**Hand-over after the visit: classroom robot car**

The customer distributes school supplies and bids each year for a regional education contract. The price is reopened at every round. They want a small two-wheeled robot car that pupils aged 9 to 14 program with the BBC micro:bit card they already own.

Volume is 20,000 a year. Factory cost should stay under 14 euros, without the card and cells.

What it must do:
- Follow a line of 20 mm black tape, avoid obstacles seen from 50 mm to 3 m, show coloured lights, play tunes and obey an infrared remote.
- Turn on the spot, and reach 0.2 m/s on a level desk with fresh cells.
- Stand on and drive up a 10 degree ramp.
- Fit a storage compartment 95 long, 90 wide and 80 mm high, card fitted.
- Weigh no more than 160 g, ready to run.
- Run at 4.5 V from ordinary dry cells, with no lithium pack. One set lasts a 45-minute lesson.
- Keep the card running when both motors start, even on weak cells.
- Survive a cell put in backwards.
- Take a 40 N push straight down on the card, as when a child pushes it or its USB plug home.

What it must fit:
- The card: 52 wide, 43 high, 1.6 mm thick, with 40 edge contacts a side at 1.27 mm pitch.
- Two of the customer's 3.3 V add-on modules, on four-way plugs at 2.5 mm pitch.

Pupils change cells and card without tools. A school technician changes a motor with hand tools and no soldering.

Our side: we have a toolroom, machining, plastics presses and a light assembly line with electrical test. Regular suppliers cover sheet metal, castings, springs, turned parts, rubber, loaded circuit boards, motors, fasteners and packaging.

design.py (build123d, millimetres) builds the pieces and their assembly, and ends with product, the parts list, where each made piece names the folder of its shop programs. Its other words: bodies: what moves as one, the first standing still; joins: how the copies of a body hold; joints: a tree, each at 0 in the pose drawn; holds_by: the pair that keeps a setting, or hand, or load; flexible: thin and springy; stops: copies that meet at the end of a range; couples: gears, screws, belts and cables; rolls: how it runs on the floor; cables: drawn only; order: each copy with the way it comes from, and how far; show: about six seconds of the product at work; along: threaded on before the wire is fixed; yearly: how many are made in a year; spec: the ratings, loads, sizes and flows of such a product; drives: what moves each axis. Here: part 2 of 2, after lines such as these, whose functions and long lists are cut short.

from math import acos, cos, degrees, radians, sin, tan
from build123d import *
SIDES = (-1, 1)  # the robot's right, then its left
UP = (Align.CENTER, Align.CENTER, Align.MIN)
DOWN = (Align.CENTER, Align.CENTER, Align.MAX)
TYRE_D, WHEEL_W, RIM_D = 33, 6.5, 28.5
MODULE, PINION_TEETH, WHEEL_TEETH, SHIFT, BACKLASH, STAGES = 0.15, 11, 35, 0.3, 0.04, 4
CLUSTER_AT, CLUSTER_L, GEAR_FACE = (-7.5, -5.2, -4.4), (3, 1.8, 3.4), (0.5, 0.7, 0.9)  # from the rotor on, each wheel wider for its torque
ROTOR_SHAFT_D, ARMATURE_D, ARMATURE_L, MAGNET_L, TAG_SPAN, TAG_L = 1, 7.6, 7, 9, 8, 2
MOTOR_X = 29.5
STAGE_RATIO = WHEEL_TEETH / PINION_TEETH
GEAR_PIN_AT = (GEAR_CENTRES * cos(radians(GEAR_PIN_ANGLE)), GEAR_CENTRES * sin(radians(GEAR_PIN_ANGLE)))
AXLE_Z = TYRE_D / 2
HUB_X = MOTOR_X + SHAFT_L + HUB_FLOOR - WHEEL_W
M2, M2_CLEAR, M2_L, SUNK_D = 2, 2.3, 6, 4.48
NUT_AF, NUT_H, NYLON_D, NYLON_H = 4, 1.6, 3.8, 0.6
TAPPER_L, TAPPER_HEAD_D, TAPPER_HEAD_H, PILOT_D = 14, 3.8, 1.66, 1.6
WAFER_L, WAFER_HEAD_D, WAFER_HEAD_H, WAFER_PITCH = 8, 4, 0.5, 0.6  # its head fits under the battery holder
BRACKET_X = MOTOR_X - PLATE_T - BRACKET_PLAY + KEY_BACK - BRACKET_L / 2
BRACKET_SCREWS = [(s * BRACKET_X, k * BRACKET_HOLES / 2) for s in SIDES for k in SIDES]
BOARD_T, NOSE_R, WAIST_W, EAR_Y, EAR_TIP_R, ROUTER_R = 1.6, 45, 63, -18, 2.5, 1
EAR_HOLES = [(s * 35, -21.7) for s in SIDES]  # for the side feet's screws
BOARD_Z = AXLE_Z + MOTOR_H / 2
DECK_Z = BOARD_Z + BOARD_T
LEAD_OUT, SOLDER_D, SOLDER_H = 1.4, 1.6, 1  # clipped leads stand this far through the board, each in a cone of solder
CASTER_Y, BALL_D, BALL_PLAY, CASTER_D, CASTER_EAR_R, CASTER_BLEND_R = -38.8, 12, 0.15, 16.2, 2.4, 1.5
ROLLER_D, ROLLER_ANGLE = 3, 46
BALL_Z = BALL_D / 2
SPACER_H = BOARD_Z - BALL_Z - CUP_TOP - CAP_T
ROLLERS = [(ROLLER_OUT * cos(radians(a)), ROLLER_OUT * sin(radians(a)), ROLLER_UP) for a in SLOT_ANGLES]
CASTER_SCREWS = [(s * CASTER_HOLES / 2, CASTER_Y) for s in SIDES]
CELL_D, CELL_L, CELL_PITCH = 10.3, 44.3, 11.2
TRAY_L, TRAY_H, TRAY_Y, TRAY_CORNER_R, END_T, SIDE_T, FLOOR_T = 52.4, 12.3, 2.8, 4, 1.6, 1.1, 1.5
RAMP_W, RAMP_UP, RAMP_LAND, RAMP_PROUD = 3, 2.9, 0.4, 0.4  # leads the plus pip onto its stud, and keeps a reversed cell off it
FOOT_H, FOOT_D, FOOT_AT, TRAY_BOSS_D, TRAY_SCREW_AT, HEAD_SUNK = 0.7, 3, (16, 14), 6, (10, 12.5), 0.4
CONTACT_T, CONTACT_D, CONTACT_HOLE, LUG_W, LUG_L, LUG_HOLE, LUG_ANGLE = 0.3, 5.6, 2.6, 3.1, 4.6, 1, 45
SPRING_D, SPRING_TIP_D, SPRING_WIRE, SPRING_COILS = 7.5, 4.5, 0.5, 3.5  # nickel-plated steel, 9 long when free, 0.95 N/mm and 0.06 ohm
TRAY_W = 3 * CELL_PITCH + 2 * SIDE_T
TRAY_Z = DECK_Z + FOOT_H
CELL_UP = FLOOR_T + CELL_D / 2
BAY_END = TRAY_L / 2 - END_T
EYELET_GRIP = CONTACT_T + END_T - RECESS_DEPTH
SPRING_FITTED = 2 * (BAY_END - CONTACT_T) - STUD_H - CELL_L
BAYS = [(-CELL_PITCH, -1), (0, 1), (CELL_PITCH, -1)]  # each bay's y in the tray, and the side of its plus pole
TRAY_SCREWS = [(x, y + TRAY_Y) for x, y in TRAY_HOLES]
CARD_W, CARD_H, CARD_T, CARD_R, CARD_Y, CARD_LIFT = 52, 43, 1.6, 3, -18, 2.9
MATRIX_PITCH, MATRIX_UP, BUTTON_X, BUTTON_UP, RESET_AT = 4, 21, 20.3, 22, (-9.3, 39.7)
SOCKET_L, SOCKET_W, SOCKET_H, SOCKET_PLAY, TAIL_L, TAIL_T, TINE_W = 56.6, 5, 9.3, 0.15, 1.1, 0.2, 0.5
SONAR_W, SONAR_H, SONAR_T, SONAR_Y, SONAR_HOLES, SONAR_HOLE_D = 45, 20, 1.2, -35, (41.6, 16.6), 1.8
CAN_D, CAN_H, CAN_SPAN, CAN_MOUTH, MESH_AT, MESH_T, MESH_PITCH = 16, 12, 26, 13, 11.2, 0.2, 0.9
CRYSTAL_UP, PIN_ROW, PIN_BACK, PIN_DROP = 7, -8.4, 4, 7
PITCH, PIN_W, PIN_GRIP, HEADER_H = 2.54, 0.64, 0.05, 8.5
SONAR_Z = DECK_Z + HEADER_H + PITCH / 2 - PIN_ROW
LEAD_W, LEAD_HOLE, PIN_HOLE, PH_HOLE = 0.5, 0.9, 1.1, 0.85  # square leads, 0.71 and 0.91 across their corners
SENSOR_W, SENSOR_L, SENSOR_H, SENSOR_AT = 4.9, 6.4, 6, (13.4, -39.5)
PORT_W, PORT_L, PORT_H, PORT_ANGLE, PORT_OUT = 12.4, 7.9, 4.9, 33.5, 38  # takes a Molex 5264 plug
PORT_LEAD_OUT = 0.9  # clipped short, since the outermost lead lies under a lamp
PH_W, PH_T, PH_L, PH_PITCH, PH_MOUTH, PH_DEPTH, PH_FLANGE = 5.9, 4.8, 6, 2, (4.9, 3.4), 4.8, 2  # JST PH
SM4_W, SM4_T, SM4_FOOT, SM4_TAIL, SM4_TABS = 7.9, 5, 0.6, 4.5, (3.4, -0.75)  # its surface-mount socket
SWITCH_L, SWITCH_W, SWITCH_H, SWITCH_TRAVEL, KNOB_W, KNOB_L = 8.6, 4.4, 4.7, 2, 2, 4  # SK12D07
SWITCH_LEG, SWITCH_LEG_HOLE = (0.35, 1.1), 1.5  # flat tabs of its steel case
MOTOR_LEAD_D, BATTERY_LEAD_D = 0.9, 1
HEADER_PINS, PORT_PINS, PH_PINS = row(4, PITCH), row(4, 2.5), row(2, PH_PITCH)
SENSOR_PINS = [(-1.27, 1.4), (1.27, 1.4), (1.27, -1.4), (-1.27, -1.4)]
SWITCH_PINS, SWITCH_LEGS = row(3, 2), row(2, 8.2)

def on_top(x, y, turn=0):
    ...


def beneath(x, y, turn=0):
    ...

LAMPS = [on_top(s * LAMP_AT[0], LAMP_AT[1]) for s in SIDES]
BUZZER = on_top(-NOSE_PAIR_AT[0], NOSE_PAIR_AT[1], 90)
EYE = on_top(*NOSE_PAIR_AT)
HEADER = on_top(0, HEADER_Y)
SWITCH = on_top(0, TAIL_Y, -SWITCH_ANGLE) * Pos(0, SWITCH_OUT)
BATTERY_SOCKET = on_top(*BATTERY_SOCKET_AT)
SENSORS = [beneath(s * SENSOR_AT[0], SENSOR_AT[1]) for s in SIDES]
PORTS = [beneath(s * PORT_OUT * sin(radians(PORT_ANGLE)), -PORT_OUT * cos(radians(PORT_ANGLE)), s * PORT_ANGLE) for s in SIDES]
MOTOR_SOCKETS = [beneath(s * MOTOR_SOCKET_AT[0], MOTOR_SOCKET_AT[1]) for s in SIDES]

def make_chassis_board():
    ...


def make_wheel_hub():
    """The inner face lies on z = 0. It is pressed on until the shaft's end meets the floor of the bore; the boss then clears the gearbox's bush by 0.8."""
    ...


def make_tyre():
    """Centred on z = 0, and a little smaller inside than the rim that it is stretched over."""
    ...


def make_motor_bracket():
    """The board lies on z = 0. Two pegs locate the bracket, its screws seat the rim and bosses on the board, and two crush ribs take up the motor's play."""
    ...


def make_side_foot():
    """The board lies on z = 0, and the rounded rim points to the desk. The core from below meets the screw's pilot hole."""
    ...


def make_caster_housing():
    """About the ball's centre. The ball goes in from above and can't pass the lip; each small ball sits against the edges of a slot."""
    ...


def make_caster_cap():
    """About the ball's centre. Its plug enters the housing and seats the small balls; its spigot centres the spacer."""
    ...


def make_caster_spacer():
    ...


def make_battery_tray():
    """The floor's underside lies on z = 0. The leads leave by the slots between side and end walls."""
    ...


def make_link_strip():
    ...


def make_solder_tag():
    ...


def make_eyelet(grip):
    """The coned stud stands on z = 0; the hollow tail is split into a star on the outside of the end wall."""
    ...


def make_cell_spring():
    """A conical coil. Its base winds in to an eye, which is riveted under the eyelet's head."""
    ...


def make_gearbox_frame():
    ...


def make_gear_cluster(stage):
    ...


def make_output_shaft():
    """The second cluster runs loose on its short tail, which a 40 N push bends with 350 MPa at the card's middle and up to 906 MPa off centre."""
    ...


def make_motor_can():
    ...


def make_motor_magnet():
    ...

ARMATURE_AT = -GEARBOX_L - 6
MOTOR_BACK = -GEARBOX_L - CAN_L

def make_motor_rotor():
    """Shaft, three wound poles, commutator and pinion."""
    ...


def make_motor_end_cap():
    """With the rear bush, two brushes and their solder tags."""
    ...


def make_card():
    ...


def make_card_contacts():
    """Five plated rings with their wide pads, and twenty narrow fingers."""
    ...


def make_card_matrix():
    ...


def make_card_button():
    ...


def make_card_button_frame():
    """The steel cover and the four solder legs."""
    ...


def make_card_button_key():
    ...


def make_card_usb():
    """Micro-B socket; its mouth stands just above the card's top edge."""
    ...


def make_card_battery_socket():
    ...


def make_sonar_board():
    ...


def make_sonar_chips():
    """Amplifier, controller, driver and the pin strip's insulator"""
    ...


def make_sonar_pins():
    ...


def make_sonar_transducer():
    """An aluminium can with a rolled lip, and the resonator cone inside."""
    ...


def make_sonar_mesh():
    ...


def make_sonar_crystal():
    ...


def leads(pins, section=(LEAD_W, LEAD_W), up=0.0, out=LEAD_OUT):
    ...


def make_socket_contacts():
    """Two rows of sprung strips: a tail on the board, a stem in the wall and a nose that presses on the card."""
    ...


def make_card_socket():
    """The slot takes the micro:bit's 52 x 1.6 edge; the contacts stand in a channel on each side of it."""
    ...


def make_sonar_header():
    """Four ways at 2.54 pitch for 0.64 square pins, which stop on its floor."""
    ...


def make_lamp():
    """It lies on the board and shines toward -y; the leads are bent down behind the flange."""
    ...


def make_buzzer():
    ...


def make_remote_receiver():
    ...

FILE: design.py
def make_line_sensor():
    """Emitter and phototransistor look out of two wells."""
    with BuildPart() as sensor:
        Box(SENSOR_W, SENSOR_L, SENSOR_H, align=UP)
        with Locations(*[(0, y, SENSOR_H) for y in (-1.5, 1.5)]):
            Cylinder(1.3, 2, align=DOWN, mode=Mode.SUBTRACT)
            with Locations((0, 0, -2)):
                Sphere(1.2)
        with GridLocations(SENSOR_W, 3, 2, 2):
            Box(0.6, 1.6, SENSOR_H - 2, align=UP, mode=Mode.SUBTRACT)
        add(leads(SENSOR_PINS))
    return sensor.part


def make_expansion_socket():
    """Side entry; the mouth faces -y."""
    front = (Align.CENTER, Align.MIN, Align.MIN)
    with BuildPart() as socket:
        with Locations((0, 1 - PORT_L)):
            Box(PORT_W, PORT_L, PORT_H, align=front)
            with Locations((0, 0, 0.6)):
                Box(PORT_W - 1.4, PORT_L - 2.4, PORT_H - 1.4, align=front, mode=Mode.SUBTRACT)
            with Locations((0, 0, 1.2)):
                Box(PORT_W, 1, 1.4, align=front, mode=Mode.SUBTRACT)
            with Locations(*[(x, 1, 1.7) for x, _ in PORT_PINS]):
                Box(PIN_W, PORT_L - 2, PIN_W, align=front)
        add(leads(PORT_PINS, (PIN_W, PIN_W), out=PORT_LEAD_OUT))
    return socket.part


def ph_shroud():
    """The mouth opens toward +z; a slot takes the plug's key."""
    with BuildPart() as shroud:
        Box(PH_W, PH_T, PH_L, align=UP)
        with Locations((0, 0, PH_L)):
            Box(*PH_MOUTH, PH_DEPTH, align=DOWN, mode=Mode.SUBTRACT)
            with Locations((0, PH_T / 2)):
                Box(1.2, PH_T, PH_DEPTH - 1, align=DOWN, mode=Mode.SUBTRACT)
        with Locations(*PH_PINS):
            Cylinder(LEAD_W / 2, PH_L - 1.5, align=UP)
    return shroud.part


SIDE_ENTRY = Location((0, 0.5, PH_T / 2), (90, 0, 0))  # the shroud of a side-entry socket


def make_battery_socket():
    """Surface mount: two solder tabs hold it, and its tails lie flat toward -y."""
    with BuildPart() as socket:
        Box(SM4_W, SM4_T, SM4_FOOT + PH_L / 2, align=UP)
        with Locations((0, 0, SM4_FOOT)):
            Box(PH_W, PH_T, PH_L, align=UP, mode=Mode.SUBTRACT)
            add(ph_shroud())
        with Locations(*PH_PINS):
            Box(LEAD_W, SM4_TAIL, TAIL_T, align=(Align.CENTER, Align.MAX, Align.MIN))
    return socket.part


def make_motor_socket():
    with BuildPart() as socket:
        add(SIDE_ENTRY * ph_shroud())
        add(leads(PH_PINS))
    return socket.part


def make_plug():
    """As it sits in the shroud."""
    with BuildPart() as plug:
        with Locations((0, 0, PH_L)):
            Box(PH_MOUTH[0] - 0.1, PH_MOUTH[1] - 0.1, PH_DEPTH, align=DOWN)
            Box(PH_W - 0.1, PH_T - 0.4, PH_FLANGE, align=UP)
            with Locations((0, PH_T / 4)):
                Box(1, PH_T / 2 - 0.4, PH_DEPTH - 1.2, align=DOWN)
        with Locations(*PH_PINS):
            Cylinder((LEAD_W - PIN_GRIP) / 2, PH_L - 1, align=UP, mode=Mode.SUBTRACT)
        with Locations(*[(x, 0, PH_L + PH_FLANGE) for x, _ in PH_PINS]):
            Box(1.3, 1.5, 1, align=DOWN, mode=Mode.SUBTRACT)
    return plug.part


SLIDER = (SWITCH_L - SWITCH_TRAVEL - 1.4, SWITCH_W - 1.1, SWITCH_H - 1.1)


def make_switch_case():
    with BuildPart() as case:
        Box(SWITCH_L, SWITCH_W, SWITCH_H, align=UP)
        with Locations((0, 0, SWITCH_H / 2)):
            Box(SWITCH_L - 1, SLIDER[1] + 0.1, SLIDER[2] + 0.1, mode=Mode.SUBTRACT)
            with Locations((0, SWITCH_W / 2)):
                Box(KNOB_W + SWITCH_TRAVEL, 2, KNOB_W + 0.2, mode=Mode.SUBTRACT)
        add(leads(SWITCH_PINS))
        add(leads(SWITCH_LEGS, SWITCH_LEG))
    return case.part


def make_switch_slider():
    with BuildPart() as slider:
        Box(*SLIDER)
        Box(KNOB_W, SWITCH_W / 2 + KNOB_L, KNOB_W, align=(Align.CENTER, Align.MIN, Align.CENTER))
    return slider.part


def make_solder_joint(lead, height):
    with BuildPart() as joint:
        Cone(SOLDER_D / 2, 0.8 * lead, height, align=UP)
        Box(lead, lead, height, align=UP, mode=Mode.SUBTRACT)
    return joint.part


# ---------------------------------------------------------------- bought: cells, balls and fasteners

def make_cell():
    with BuildPart() as cell:
        Cylinder(CELL_D / 2, CELL_L - 1.2, align=UP)
        chamfer(cell.edges().filter_by(GeomType.CIRCLE), 0.4)
        Cylinder(1.85, CELL_L, align=UP)
    return cell.part


def make_ball(d):
    with BuildPart() as ball:
        Sphere(d / 2)
    return ball.part


def cross_recess(top):
    with BuildPart() as cross:
        for turn in (0, 90):
            with BuildSketch(Plane.XZ.rotated((0, 0, turn))):
                Polygon((-0.3, top - 1.1), (0.3, top - 1.1), (1.1, top), (-1.1, top), align=None)
            extrude(amount=0.25, both=True)
    return cross.part


def make_pan_screw(length, head_d, head_h, point):
    with BuildPart() as screw:
        Cylinder(head_d / 2, head_h, align=UP)
        fillet(screw.edges().sort_by(Axis.Z)[-1], head_h / 2)
        Cylinder(M2 / 2, length, align=DOWN)
        chamfer(screw.edges().sort_by(Axis.Z)[0], point)
        add(cross_recess(head_h), mode=Mode.SUBTRACT)
    return screw.part


def make_sunk_screw():
    with BuildPart() as screw:
        Cone(M2 / 2, SUNK_D / 2, (SUNK_D - M2) / 2, align=DOWN)
        Cylinder(M2 / 2, M2_L, align=DOWN)
        with BuildSketch():
            RegularPolygon(0.65, 6, major_radius=False)
        extrude(amount=-0.8, mode=Mode.SUBTRACT)
    return screw.part


def make_nut():
    with BuildPart() as nut:
        with BuildSketch():
            RegularPolygon(NUT_AF / 2, 6, major_radius=False)
            Circle(M2 / 2, mode=Mode.SUBTRACT)
        extrude(amount=NUT_H)
        with Locations((0, 0, NUT_H)):
            Cone(NYLON_D / 2, NYLON_D / 2 - 0.3, NYLON_H, align=UP)
            Cylinder(M2 / 2, NYLON_H, align=UP, mode=Mode.SUBTRACT)
    return nut.part


# ---------------------------------------------------------------- places

def on_axle(side, x):
    """z points outward along the axle, and x to the rear on the right side."""
    return Location(Plane((side * x, 0, AXLE_Z), x_dir=(0, -side, 0), z_dir=(side, 0, 0)))


def in_bay(side, y, inward=0.0):
    """On the inside of the tray's end wall: z points along the cell, and x to the rear."""
    return Location(Plane((side * (BAY_END - inward), TRAY_Y + y, TRAY_Z + CELL_UP), x_dir=(0, 1, 0), z_dir=(-side, 0, 0)))


MOTORS = [on_axle(s, MOTOR_X) for s in SIDES]
CLUSTERS = [Pos(*GEAR_PIN_AT, CLUSTER_AT[0]), Pos(0, 0, CLUSTER_AT[1]), Pos(*GEAR_PIN_AT, CLUSTER_AT[2])]
BRACKETS = [Location((s * BRACKET_X, 0, BOARD_Z), (180, 0, 90 - 90 * s)) for s in SIDES]
CASTER = Location((0, CASTER_Y, BALL_Z))
CARD = Location((0, CARD_Y - CARD_T / 2, DECK_Z + CARD_LIFT), (90, 0, 0))
BUTTONS = [CARD * Pos(s * BUTTON_X, BUTTON_UP) for s in SIDES] + [CARD * Location((*RESET_AT, -CARD_T), (0, 180, 90))]
SONAR = Location((0, SONAR_Y, SONAR_Z), (90, 0, 0))
TRANSDUCERS = [SONAR * Pos(s * CAN_SPAN / 2, 0) for s in SIDES]
TAGS = [in_bay(s, -s * CELL_PITCH) * Rot(0, 0, s * LUG_ANGLE) for s in SIDES]
PLUGS = [place * SIDE_ENTRY for place in MOTOR_SOCKETS] + [BATTERY_SOCKET * Pos(0, 0, SM4_FOOT)]
SLIDER_ON = SWITCH * Pos(SWITCH_TRAVEL / 2, 0, SWITCH_H / 2)

if __name__ == "__main__":
    hub, tyre, bracket, foot, nut = make_wheel_hub(), make_tyre(), make_motor_bracket(), make_side_foot(), make_nut()
    frame, clusters, shaft = make_gearbox_frame(), [make_gear_cluster(k) for k in range(STAGES - 1)], make_output_shaft()
    can, magnet, rotor, end_cap = make_motor_can(), make_motor_magnet(), make_motor_rotor(), make_motor_end_cap()
    strip, tag, spring, cell = make_link_strip(), make_solder_tag(), make_cell_spring(), make_cell()
    eyelet, spring_eyelet = make_eyelet(EYELET_GRIP), make_eyelet(EYELET_GRIP + SPRING_WIRE)
    sensor_joint, port_joint = make_solder_joint(LEAD_W, SOLDER_H), make_solder_joint(PIN_W, PORT_LEAD_OUT)
    button, button_frame, button_key = make_card_button(), make_card_button_frame(), make_card_button_key()
    transducer, mesh, lamp, sensor = make_sonar_transducer(), make_sonar_mesh(), make_lamp(), make_line_sensor()
    port, motor_socket, plug, roller = make_expansion_socket(), make_motor_socket(), make_plug(), make_ball(ROLLER_D)
    wafer_screw, sunk_screw = make_pan_screw(WAFER_L, WAFER_HEAD_D, WAFER_HEAD_H, 0.4), make_sunk_screw()
    tapper = make_pan_screw(TAPPER_L, TAPPER_HEAD_D, TAPPER_HEAD_H, 0.7)
    assembly = Compound(children=[
        Location((0, 0, BOARD_Z)) * make_chassis_board(),  # Chassis board-1
        *[on_axle(s, HUB_X) * hub for s in SIDES],  # Wheel hub
        *[on_axle(s, HUB_X + WHEEL_W / 2) * tyre for s in SIDES],  # Tyre
        *[place * frame for place in MOTORS],  # Gearbox frame
        *[place * CLUSTERS[0] * clusters[0] for place in MOTORS],  # First gear
        *[place * CLUSTERS[1] * clusters[1] for place in MOTORS],  # Second gear
        *[place * CLUSTERS[2] * clusters[2] for place in MOTORS],  # Third gear
        *[place * shaft for place in MOTORS],  # Output shaft
        *[place * can for place in MOTORS],  # Motor can
        *[place * Location((0, 0, ARMATURE_AT), (0, 0, turn)) * magnet for place in MOTORS for turn in (0, 180)],  # Motor magnet
        *[place * rotor for place in MOTORS],  # Motor rotor
        *[place * end_cap for place in MOTORS],  # Motor end cap
        *[place * bracket for place in BRACKETS],  # Motor bracket
        *[on_top(x, y) * wafer_screw for x, y in BRACKET_SCREWS + EAR_HOLES],  # Bracket screw
        *[beneath(x, y) * foot for x, y in EAR_HOLES],  # Side foot
        CASTER * make_caster_housing(),  # Caster housing-1
        CASTER * make_ball(BALL_D),  # Caster ball-1
        *[CASTER * Pos(*at) * roller for at in ROLLERS],  # Bearing ball
        CASTER * make_caster_cap(),  # Caster cap-1
        Location((0, CASTER_Y, BOARD_Z - SPACER_H)) * make_caster_spacer(),  # Caster spacer-1
        *[on_top(x, y) * tapper for x, y in CASTER_SCREWS],  # Caster screw
        Location((0, TRAY_Y, TRAY_Z)) * make_battery_tray(),  # Battery tray-1
        *[in_bay(s, s * CELL_PITCH / 2) * strip for s in SIDES],  # Link strip
        *[place * tag for place in TAGS],  # Solder tag
        *[in_bay(plus, y, CONTACT_T) * eyelet for y, plus in BAYS],  # Eyelet
        *[in_bay(-plus, y, CONTACT_T + SPRING_WIRE) * spring_eyelet for y, plus in BAYS],  # Spring eyelet
        *[in_bay(-plus, y, CONTACT_T) * spring for y, plus in BAYS],  # Cell spring
        *[in_bay(-plus, y, CONTACT_T + SPRING_FITTED) * cell for y, plus in BAYS],  # Cell
        *[Location((x, y, TRAY_Z + FLOOR_T - HEAD_SUNK)) * sunk_screw for x, y in TRAY_SCREWS],  # Tray screw
        *[beneath(x, y) * nut for x, y in TRAY_SCREWS],  # Nut
        on_top(0, CARD_Y) * make_card_socket(),  # Card socket-1
        on_top(0, CARD_Y) * make_socket_contacts(),  # Socket contacts-1
        CARD * make_card(),  # Microbit board-1
        CARD * make_card_contacts(),  # Microbit contacts-1
        CARD * make_card_matrix(),  # Microbit display-1
        CARD * make_card_usb(),  # Microbit USB socket-1
        CARD * make_card_battery_socket(),  # Microbit battery socket-1
        *[place * button for place in BUTTONS],  # Microbit button
        *[place * button_frame for place in BUTTONS],  # Microbit button frame
        *[place * button_key for place in BUTTONS],  # Microbit button key
        HEADER * make_sonar_header(),  # Sonar header-1
        SONAR * make_sonar_board(),  # Sonar board-1
        SONAR * make_sonar_chips(),  # Sonar chips-1
        SONAR * make_sonar_pins(),  # Sonar pins-1
        SONAR * Pos(0, CRYSTAL_UP) * make_sonar_crystal(),  # Sonar crystal-1
        *[place * transducer for place in TRANSDUCERS],  # Sonar transducer
        *[place * mesh for place in TRANSDUCERS],  # Sonar mesh
        *[place * lamp for place in LAMPS],  # Lamp
        BUZZER * make_buzzer(),  # Buzzer-1
        EYE * make_remote_receiver(),  # Remote receiver-1
        *[place * sensor for place in SENSORS],  # Line sensor
        *[place * port for place in PORTS],  # Expansion socket
        *[place * Location((x, y, -BOARD_T), (180, 0, 0)) * sensor_joint for place in SENSORS for x, y in SENSOR_PINS],  # Sensor solder joint
        *[place * Location((x, y, -BOARD_T), (180, 0, 0)) * port_joint for place in PORTS for x, y in PORT_PINS],  # Socket solder joint
        *[place * motor_socket for place in MOTOR_SOCKETS],  # Motor socket
        BATTERY_SOCKET * make_battery_socket(),  # Battery socket-1
        *[place * plug for place in PLUGS],  # Plug
        SWITCH * make_switch_case(),  # Power switch-1
        SLIDER_ON * make_switch_slider(),  # Switch slider-1
    ])


# ---------------------------------------------------------------- product

def copies(name, *numbers):
    return [f"{name}-{n}" for n in numbers]


def point(place, *at):
    return list((place * Pos(*at)).position)


def unit(name, finish, material, grams):
    return {"bought": name, "finish": finish, "material": material, "grams": grams}


def motor_parts(n):
    return [*(f"{name}-{n}" for name in ("Gearbox frame", "Output shaft", "Motor can", "Motor rotor", "Motor end cap", *GEARS)),
            *copies("Motor magnet", 2 * n - 1, 2 * n)]


def train(n, side):
    """Each turning member from the wheel back to the rotor: its body, its gear and a point on its axis."""
    motor = MOTORS[n - 1]
    return [(f"{side} wheel", f"Output shaft-{n}", point(motor, 0, 0, 0)),
            *((f"{side} {GEARS[k].lower()}", f"{GEARS[k]}-{n}", point(motor * CLUSTERS[k], 0, 0, 0)) for k in (2, 1, 0)),
            (f"{side} rotor", f"Motor rotor-{n}", point(motor, 0, 0, ARMATURE_AT))]


def lead(d, colour, *way):
    return {"d": d, "finish": f"{colour} plastic", "through": [["chassis", list(at), list(heading)] for at, heading in way]}


def motor_leads(s):
    x, back = s * (MOTOR_X + MOTOR_BACK - TAG_L), (0, 1, 0)
    inner, outer = sorted((point(PLUGS[s > 0], px, 0, PH_L + PH_FLANGE - 1) for px, _ in PH_PINS), key=lambda p: abs(p[0]))
    return [lead(MOTOR_LEAD_D, "red", ((x + s * 0.5, TAG_SPAN / 2 + 0.15, AXLE_Z), back), (outer, back)),
            lead(MOTOR_LEAD_D, "black", ((x, -TAG_SPAN / 2, AXLE_Z), (-s, 0, 0)), ((s * 0.7, -1, AXLE_Z), back), ((s * 0.7, 4, AXLE_Z), back), (inner, back))]


def battery_leads():
    plus, minus = (point(place, LUG_L, 0, CONTACT_T + BATTERY_LEAD_D / 2) for place in TAGS)
    (x1, y, z), (x2, _, _) = (point(PLUGS[2], px, 0, PH_L + PH_FLANGE - 1) for px, _ in PH_PINS)
    low, rear, back, down = TRAY_Z + FLOOR_T + 0.8, TRAY_Y + TRAY_W / 2, (0, 1, 0), (0, 0, -1)
    return [lead(BATTERY_LEAD_D, "red", (plus, back), ((plus[0], rear - 1, plus[2]), back), ((plus[0] + 4, rear + 3, plus[2]), (1, 0, 0)),
                 ((2, rear + 3, plus[2]), (1, 0, 0)), ((x1 - 4, y, z + 4), (1, 0, 0)), ((x1, y, z), down)),
            lead(BATTERY_LEAD_D, "black", (minus, back), ((minus[0], minus[1] + 5, low), back), ((minus[0], rear - 2, low), back),
                 ((minus[0] - 1, rear + 3, low + 4), (-0.4, 0.4, 0.8)), ((x2 + 4, y, z + 4), (-1, 0, 0)), ((x2, y, z), down))]


GEARMOTOR = f"N20 gear motor {STAGE_RATIO ** STAGES:.0f}:1, 3-6 V, 0.5 A at stall, output shaft hardened to at least 45 HRC"
MICROBIT = "BBC micro:bit V1 controller 3.3 V 30 mA"
HC_SR04 = "HC-SR04 ultrasonic ranging module 5 V 15 mA"
HOLDER = "open battery holder 3 x AAA, polarised, with riveted nickel-plated steel springs of 5 N and two leads"
EDGE_SOCKET = "micro:bit edge socket, 80 ways at 1.27, upright, surface mount"
SLIDE_SWITCH = "slide switch SK12D07 with detent, 50 V 0.3 A"
STALL = 0.055  # N m at the wheel
GEARS = ("First gear", "Second gear", "Third gear")
WHEELS = ((1, "right"), (2, "left"))
CARD_PARTS = [f"Microbit {name}-1" for name in ("board", "contacts", "display", "USB socket", "battery socket")] + [
    copy for name in ("button", "button frame", "button key") for copy in copies(f"Microbit {name}", 1, 2, 3)]
SONAR_PARTS = [f"Sonar {name}-1" for name in ("board", "chips", "pins", "crystal")] + copies("Sonar transducer", 1, 2) + copies("Sonar mesh", 1, 2)
HOLDER_PARTS = ["Battery tray-1", *copies("Link strip", 1, 2), *copies("Solder tag", 1, 2),
                *(copy for name in ("Eyelet", "Spring eyelet", "Cell spring") for copy in copies(name, 1, 2, 3))]
SOLDER_JOINTS = [copy for name in ("Sensor", "Socket") for copy in copies(f"{name} solder joint", *range(1, 9))]  # those on the nose only
TOP_PARTS = ["Sonar header-1", "Lamp-1", "Lamp-2", "Buzzer-1", "Remote receiver-1"]
UNDER_PARTS = [copy for name in ("Line sensor", "Expansion socket", "Motor socket") for copy in copies(name, 1, 2)]
ABOVE, BELOW = [0, 0, 1], [0, 0, -1]

product = {
    "name": "Micro:bit two-wheel classroom robot",
    "yearly": 20000,
    "pieces": {
        "Chassis board": {"folder": "chassis_board", "material": "FR4", "finish": "white plastic"},  # white solder mask
        "Wheel hub": {"folder": "wheel_hub", "material": "ABS", "finish": "white plastic"},
        "Tyre": {"folder": "tyre", "material": "rubber NR", "finish": "black rubber"},
        "Motor bracket": {"folder": "motor_bracket", "material": "PA6-GF30", "finish": "black plastic"},
        "Caster housing": {"folder": "caster_housing", "material": "acetal (POM)", "finish": "white plastic"},
        "Caster cap": {"folder": "caster_cap", "material": "acetal (POM)", "finish": "white plastic"},
        "Caster spacer": {"folder": "caster_spacer", "material": "ABS", "finish": "black plastic"},
        "Side foot": {"folder": "side_foot", "material": "acetal (POM)", "finish": "white plastic"},
        # Each part of a bought unit is given its main material only
        "Battery tray": unit(HOLDER, "black plastic", "PP", 4),
        "Link strip": unit(HOLDER, "nickel", "brass", 0.2),
        "Solder tag": unit(HOLDER, "nickel", "brass", 0.08),
        "Eyelet": unit(HOLDER, "nickel", "brass", 0.14),
        "Spring eyelet": unit(HOLDER, "nickel", "brass", 0.16),
        "Cell spring": {**unit(HOLDER, "nickel", "spring steel", 0.13), "flexible": True},
        "Gearbox frame": unit(GEARMOTOR, "brass", "brass", 2.4),
        **{name: unit(GEARMOTOR, "steel", "steel", 0.13) for name in GEARS},
        "Output shaft": unit(GEARMOTOR, "steel", "steel", 0.7),
        "Motor can": unit(GEARMOTOR, "zinc steel", "steel", 2.7),
        "Motor magnet": unit(GEARMOTOR, "dark grey paint", "ferrite", 0.6),
        "Motor rotor": unit(GEARMOTOR, "copper", "copper", 2.2),
        "Motor end cap": unit(GEARMOTOR, "black plastic", "PA6", 0.4),
        "Caster ball": {"bought": "BALL 12"},
        "Bearing ball": {"bought": "BALL 3"},
        "Bracket screw": {**unit("wafer-head thread-forming screw 2 x 8", "zinc steel", "steel", 0.2),
                          "threads": [{"male": True, "d": M2, "pitch": -WAFER_PITCH, "from": [0, 0, 0], "to": [0, 0, -WAFER_L]}]},
        "Tray screw": {"bought": "ISO10642 M2x6"},
        "Caster screw": {"bought": "TAPPING 2x14"},
        "Nut": {"bought": "ISO10511 M2"},
        "Cell": {"bought": "CELL AAA", "finish": "#26282b paint", "grams": 11.5},
        "Card socket": unit(EDGE_SOCKET, "black plastic", "PA6", 3),
        "Socket contacts": {**unit(EDGE_SOCKET, "steel", "phosphor bronze", 0.65), "flexible": True},
        "Microbit board": unit(MICROBIT, "black paint", "FR4", 7),
        "Microbit contacts": unit(MICROBIT, "gold", "copper", 0.2),
        "Microbit display": unit(MICROBIT, "#e8e2cf plastic", "epoxy", 0.1),
        "Microbit USB socket": unit(MICROBIT, "steel", "steel", 0.3),
        "Microbit battery socket": unit(MICROBIT, "#efe8d5 plastic", "PA6", 0.4),
        "Microbit button": unit(MICROBIT, "#4e332f plastic", "PA6", 0.2),
        "Microbit button frame": unit(MICROBIT, "steel", "steel", 0.06),
        "Microbit button key": unit(MICROBIT, "black plastic", "PA6", 0.02),
        "Sonar header": unit("pin socket 1 x 4, 2.54 pitch", "black plastic", "PBT", 0.4),
        "Sonar board": unit(HC_SR04, "#2a5d8a paint", "FR4", 2.6),
        "Sonar chips": unit(HC_SR04, "black plastic", "epoxy", 0.5),
        "Sonar pins": unit(HC_SR04, "steel", "brass", 0.2),
        "Sonar crystal": unit(HC_SR04, "chrome", "steel", 0.5),
        "Sonar transducer": unit(HC_SR04, "aluminium", "aluminium", 2.3),
        "Sonar mesh": unit(HC_SR04, "black paint", "steel", 0.1),
        "Lamp": unit("addressable RGB LED 8 mm, diffused, 5 V 60 mA", "#e4e4ea plastic", "epoxy", 1.1),
        "Buzzer": unit("magnetic buzzer 9 x 5.5, 3 V 42 ohm", "black plastic", "PBT", 0.8),
        "Remote receiver": unit("infrared receiver 38 kHz, 5 mm dome, leads at 2.54, 3.3 V", "black plastic", "epoxy", 0.3),
        "Line sensor": unit("reflective infrared sensor ITR20001/T", "black plastic", "PC", 0.4),
        "Expansion socket": unit("Molex 5268 side-entry socket, 4 ways at 2.5", "white plastic", "PA6", 0.5),
        "Motor socket": unit("JST S2B-PH-K side-entry socket 2 A", "white plastic", "PA6", 0.2),
        "Battery socket": unit("JST B2B-PH-SM4-TB top-entry socket 2 A, surface mount", "white plastic", "PA6", 0.3),
        "Plug": unit("JST PHR-2 plug 2 A with crimped leads", "white plastic", "PA6", 0.4),
        **{f"{name} solder joint": unit("lead-free solder SAC305", "tin", "tin", 0.007) for name in ("Sensor", "Socket")},
        "Power switch": unit(SLIDE_SWITCH, "steel", "steel", 0.4),
        "Switch slider": unit(SLIDE_SWITCH, "black plastic", "acetal", 0.1),
    },
    "bodies": {
        "chassis": ["Chassis board-1"],
        **{body: [gear] for n, side in WHEELS for body, gear, _ in train(n, side)},
        **{f"{side} wheel": [f"Wheel hub-{n}", f"Tyre-{n}", f"Output shaft-{n}"] for n, side in WHEELS},
        "caster ball": ["Caster ball-1"],
        "switch slider": ["Switch slider-1"],
    },
    "joins": [
        *([f"Wheel hub-{n}", f"Output shaft-{n}", "press"] for n in (1, 2)),
        *([f"Tyre-{n}", f"Wheel hub-{n}", "press"] for n in (1, 2)),  # stretched over the rim's ridge
        *([copy, "Chassis board-1", "solder"] for copy in ["Socket contacts-1", "Battery socket-1", "Power switch-1", *TOP_PARTS, *UNDER_PARTS, *SOLDER_JOINTS]),
        *([f"Cell-{n}", "Battery tray-1", "snap"] for n in (1, 2, 3)),
        *([f"Plug-{n}", socket, "press"] for n, socket in ((1, "Motor socket-1"), (2, "Motor socket-2"), (3, "Battery socket-1"))),
        # Each motor is shut in by its bracket, whose ribs press it against the board
        ["Socket contacts-1", "Microbit board-1", "clamp"],
        ["Sonar pins-1", "Sonar header-1", "press"],
    ],
    "joints": [
        *({"name": body, "type": "hinge", "on": "chassis", "moves": body, "at": at, "axis": [1, 0, 0]} for n, side in WHEELS for body, _, at in train(n, side)),
        {"name": "caster", "type": "ball", "on": "chassis", "moves": "caster ball", "at": point(CASTER, 0, 0, 0), "axis": [1, 0, 0]},
        {"name": "power", "type": "slide", "on": "chassis", "moves": "switch slider", "at": point(SLIDER_ON, 0, 0, 0), "axis": list(-SWITCH.x_axis.direction),
         "range": [0, SWITCH_TRAVEL], "holds_by": ["Power switch-1", "Switch slider-1"]},
    ],
    "stops": [{"joint": "power", "at": at, "between": ["Switch slider-1", "Power switch-1"]} for at in (0, SWITCH_TRAVEL)],
    "couples": [{"follows": fast[0], "drive": slow[0], "ratio": -STAGE_RATIO, "between": [fast[1], slow[1]]}
                for n, side in WHEELS for slow, fast in zip(train(n, side), train(n, side)[1:])],
    "drives": [{"joint": f"{side} wheel", "by": [f"Gearbox frame-{n}", f"Output shaft-{n}"], "rated": 0.014, "peak": STALL, "speed": 940} for n, side in WHEELS],
    "rolls": {"along": [0, -1, 0], "wheels": [[f"{side} wheel", f"Tyre-{n}"] for n, side in WHEELS] + [["caster.turn", "Caster ball-1"]]},
    # VBAT, 4.5 V, 0.3 to 0.6 A running and 1.2 A at a start: three AAA cells, red and black lead, plug J1, then first the fuse F1 (holds 0.75 A, trips at 1.5 A;
    # a short draws 2.4 to 4.5 A), reverse guard Q1 and power transistor Q3 (4 A). The slide switch SW1 is the only stop: it turns Q3 on and off, and itself carries 45 uA.
    # VM, 4.5 V, after Q3, and 1.9 V at a start on spent cells: H-bridges U1 and U10 (DRV8837, 1.8 A, motor supply 0 to 11 V) and the step-up converter. No user's socket carries it.
    # +5V, 0.35 A, from step-up converter U11 (TPS613222A, works from 0.9 V): both lamps (60 mA each), their level shifter U12, HC-SR04 in J5 (15 mA) and the regulator.
    # +3V3, 0.2 A, from regulator U2 (short-proof), behind diode D4 so that USB can't feed the 5 V rail: micro:bit A1, motor controller U3, the bridges' logic,
    # comparator U4, line sensors, remote receiver, buzzer and expansion sockets J6 and J7.
    # Right motor, 0.5 A at stall: bridge U1, socket J2, two leads of 0.08 mm2. Left motor: bridge U10, socket J3, likewise. No brakes or encoders.
    # By tracks to the card: buzzer P0, right socket P1 and P2, remote P8, lamps P12, line sensors P13 and P14, sonar P15 and P16, U3 and left socket P19 and P20.
    "cables": [*motor_leads(-1), *motor_leads(1), *battery_leads()],
    # Motors and holder come with their leads soldered on
    "order": [
        {"put": ["Chassis board-1"]},
        {"put": ["Card socket-1", "Socket contacts-1"], "from": ABOVE, "travel": 15},
        {"put": ["Battery socket-1"], "from": ABOVE, "travel": 15},
        {"put": UNDER_PARTS, "from": BELOW, "travel": 15},
        {"put": SOLDER_JOINTS, "from": ABOVE, "travel": 5},
        {"put": TOP_PARTS, "from": ABOVE, "travel": 20},
        {"put": ["Power switch-1", "Switch slider-1"], "from": ABOVE, "travel": 15},
        *(step for n, side in WHEELS for step in (
            {"group": f"{side} drive", "steps": [{"put": [f"Motor bracket-{n}"]}, {"put": motor_parts(n), "from": ABOVE, "travel": 15}]},
            {"put": [f"@{side} drive"], "from": BELOW, "travel": 25},
            {"put": copies("Bracket screw", 2 * n - 1, 2 * n), "from": ABOVE, "travel": 20})),
        {"put": copies("Plug", 1, 2), "path": [[0, -6, 0], [0, 0, -20]]},
        {"group": "caster", "steps": [
            {"put": ["Caster housing-1"]},
            {"put": ["Caster ball-1"], "from": ABOVE, "travel": 20},
            {"put": copies("Bearing ball", 1, 2, 3, 4), "from": ABOVE, "travel": 12},
            {"put": ["Caster cap-1"], "from": ABOVE, "travel": 12},
            {"put": ["Caster spacer-1"], "from": ABOVE, "travel": 12}]},
        {"put": ["@caster"], "from": BELOW, "travel": 25},
        {"put": copies("Caster screw", 1, 2), "from": ABOVE, "travel": 25},
        {"put": copies("Side foot", 1, 2), "from": BELOW, "travel": 25},
        {"put": copies("Bracket screw", 5, 6), "from": ABOVE, "travel": 20},
        {"put": HOLDER_PARTS, "from": ABOVE, "travel": 25},
        {"put": copies("Tray screw", 1, 2), "from": ABOVE, "travel": 25},
        {"put": copies("Nut", 1, 2), "from": BELOW, "travel": 20},
        {"put": ["Plug-3"], "from": ABOVE, "travel": 15},
        *(step for (n, side), s in zip(WHEELS, SIDES) for step in (
            {"group": f"{side} wheel", "steps": [{"put": [f"Wheel hub-{n}"]}, {"put": [f"Tyre-{n}"], "from": [s, 0, 0], "travel": 12}]},
            {"put": [f"@{side} wheel"], "from": [s, 0, 0], "travel": 20})),
        *({"put": [f"Cell-{n}"], "path": [[-plus * (RAMP_PROUD + 0.05), 0, 0], [0, 0, 25]]} for n, (_, plus) in enumerate(BAYS, 1)),
        {"put": CARD_PARTS, "from": ABOVE, "travel": 25},
        {"put": SONAR_PARTS, "from": ABOVE, "travel": 45},
    ],
    "show": [{"move": {"power": SWITCH_TRAVEL}, "seconds": 0.4}, {"move": {"power": 0}, "seconds": 0.4}, {"light": True, "seconds": 0.5},
             {"move": {"roll": 120}, "seconds": 2}, {"move": {"roll": -40}, "seconds": 2}, {"move": {"roll": 0}, "seconds": 0.8}],
    "spec": {"grams": 140, "volts": 4.5, "loads": [
        {"on": "Microbit board-1", "newtons": 40, "way": BELOW},  # a hand pushes the card or its USB plug home
        *({"joint": f"{side} wheel", "newton_metres": STALL} for _, side in WHEELS)]},
}
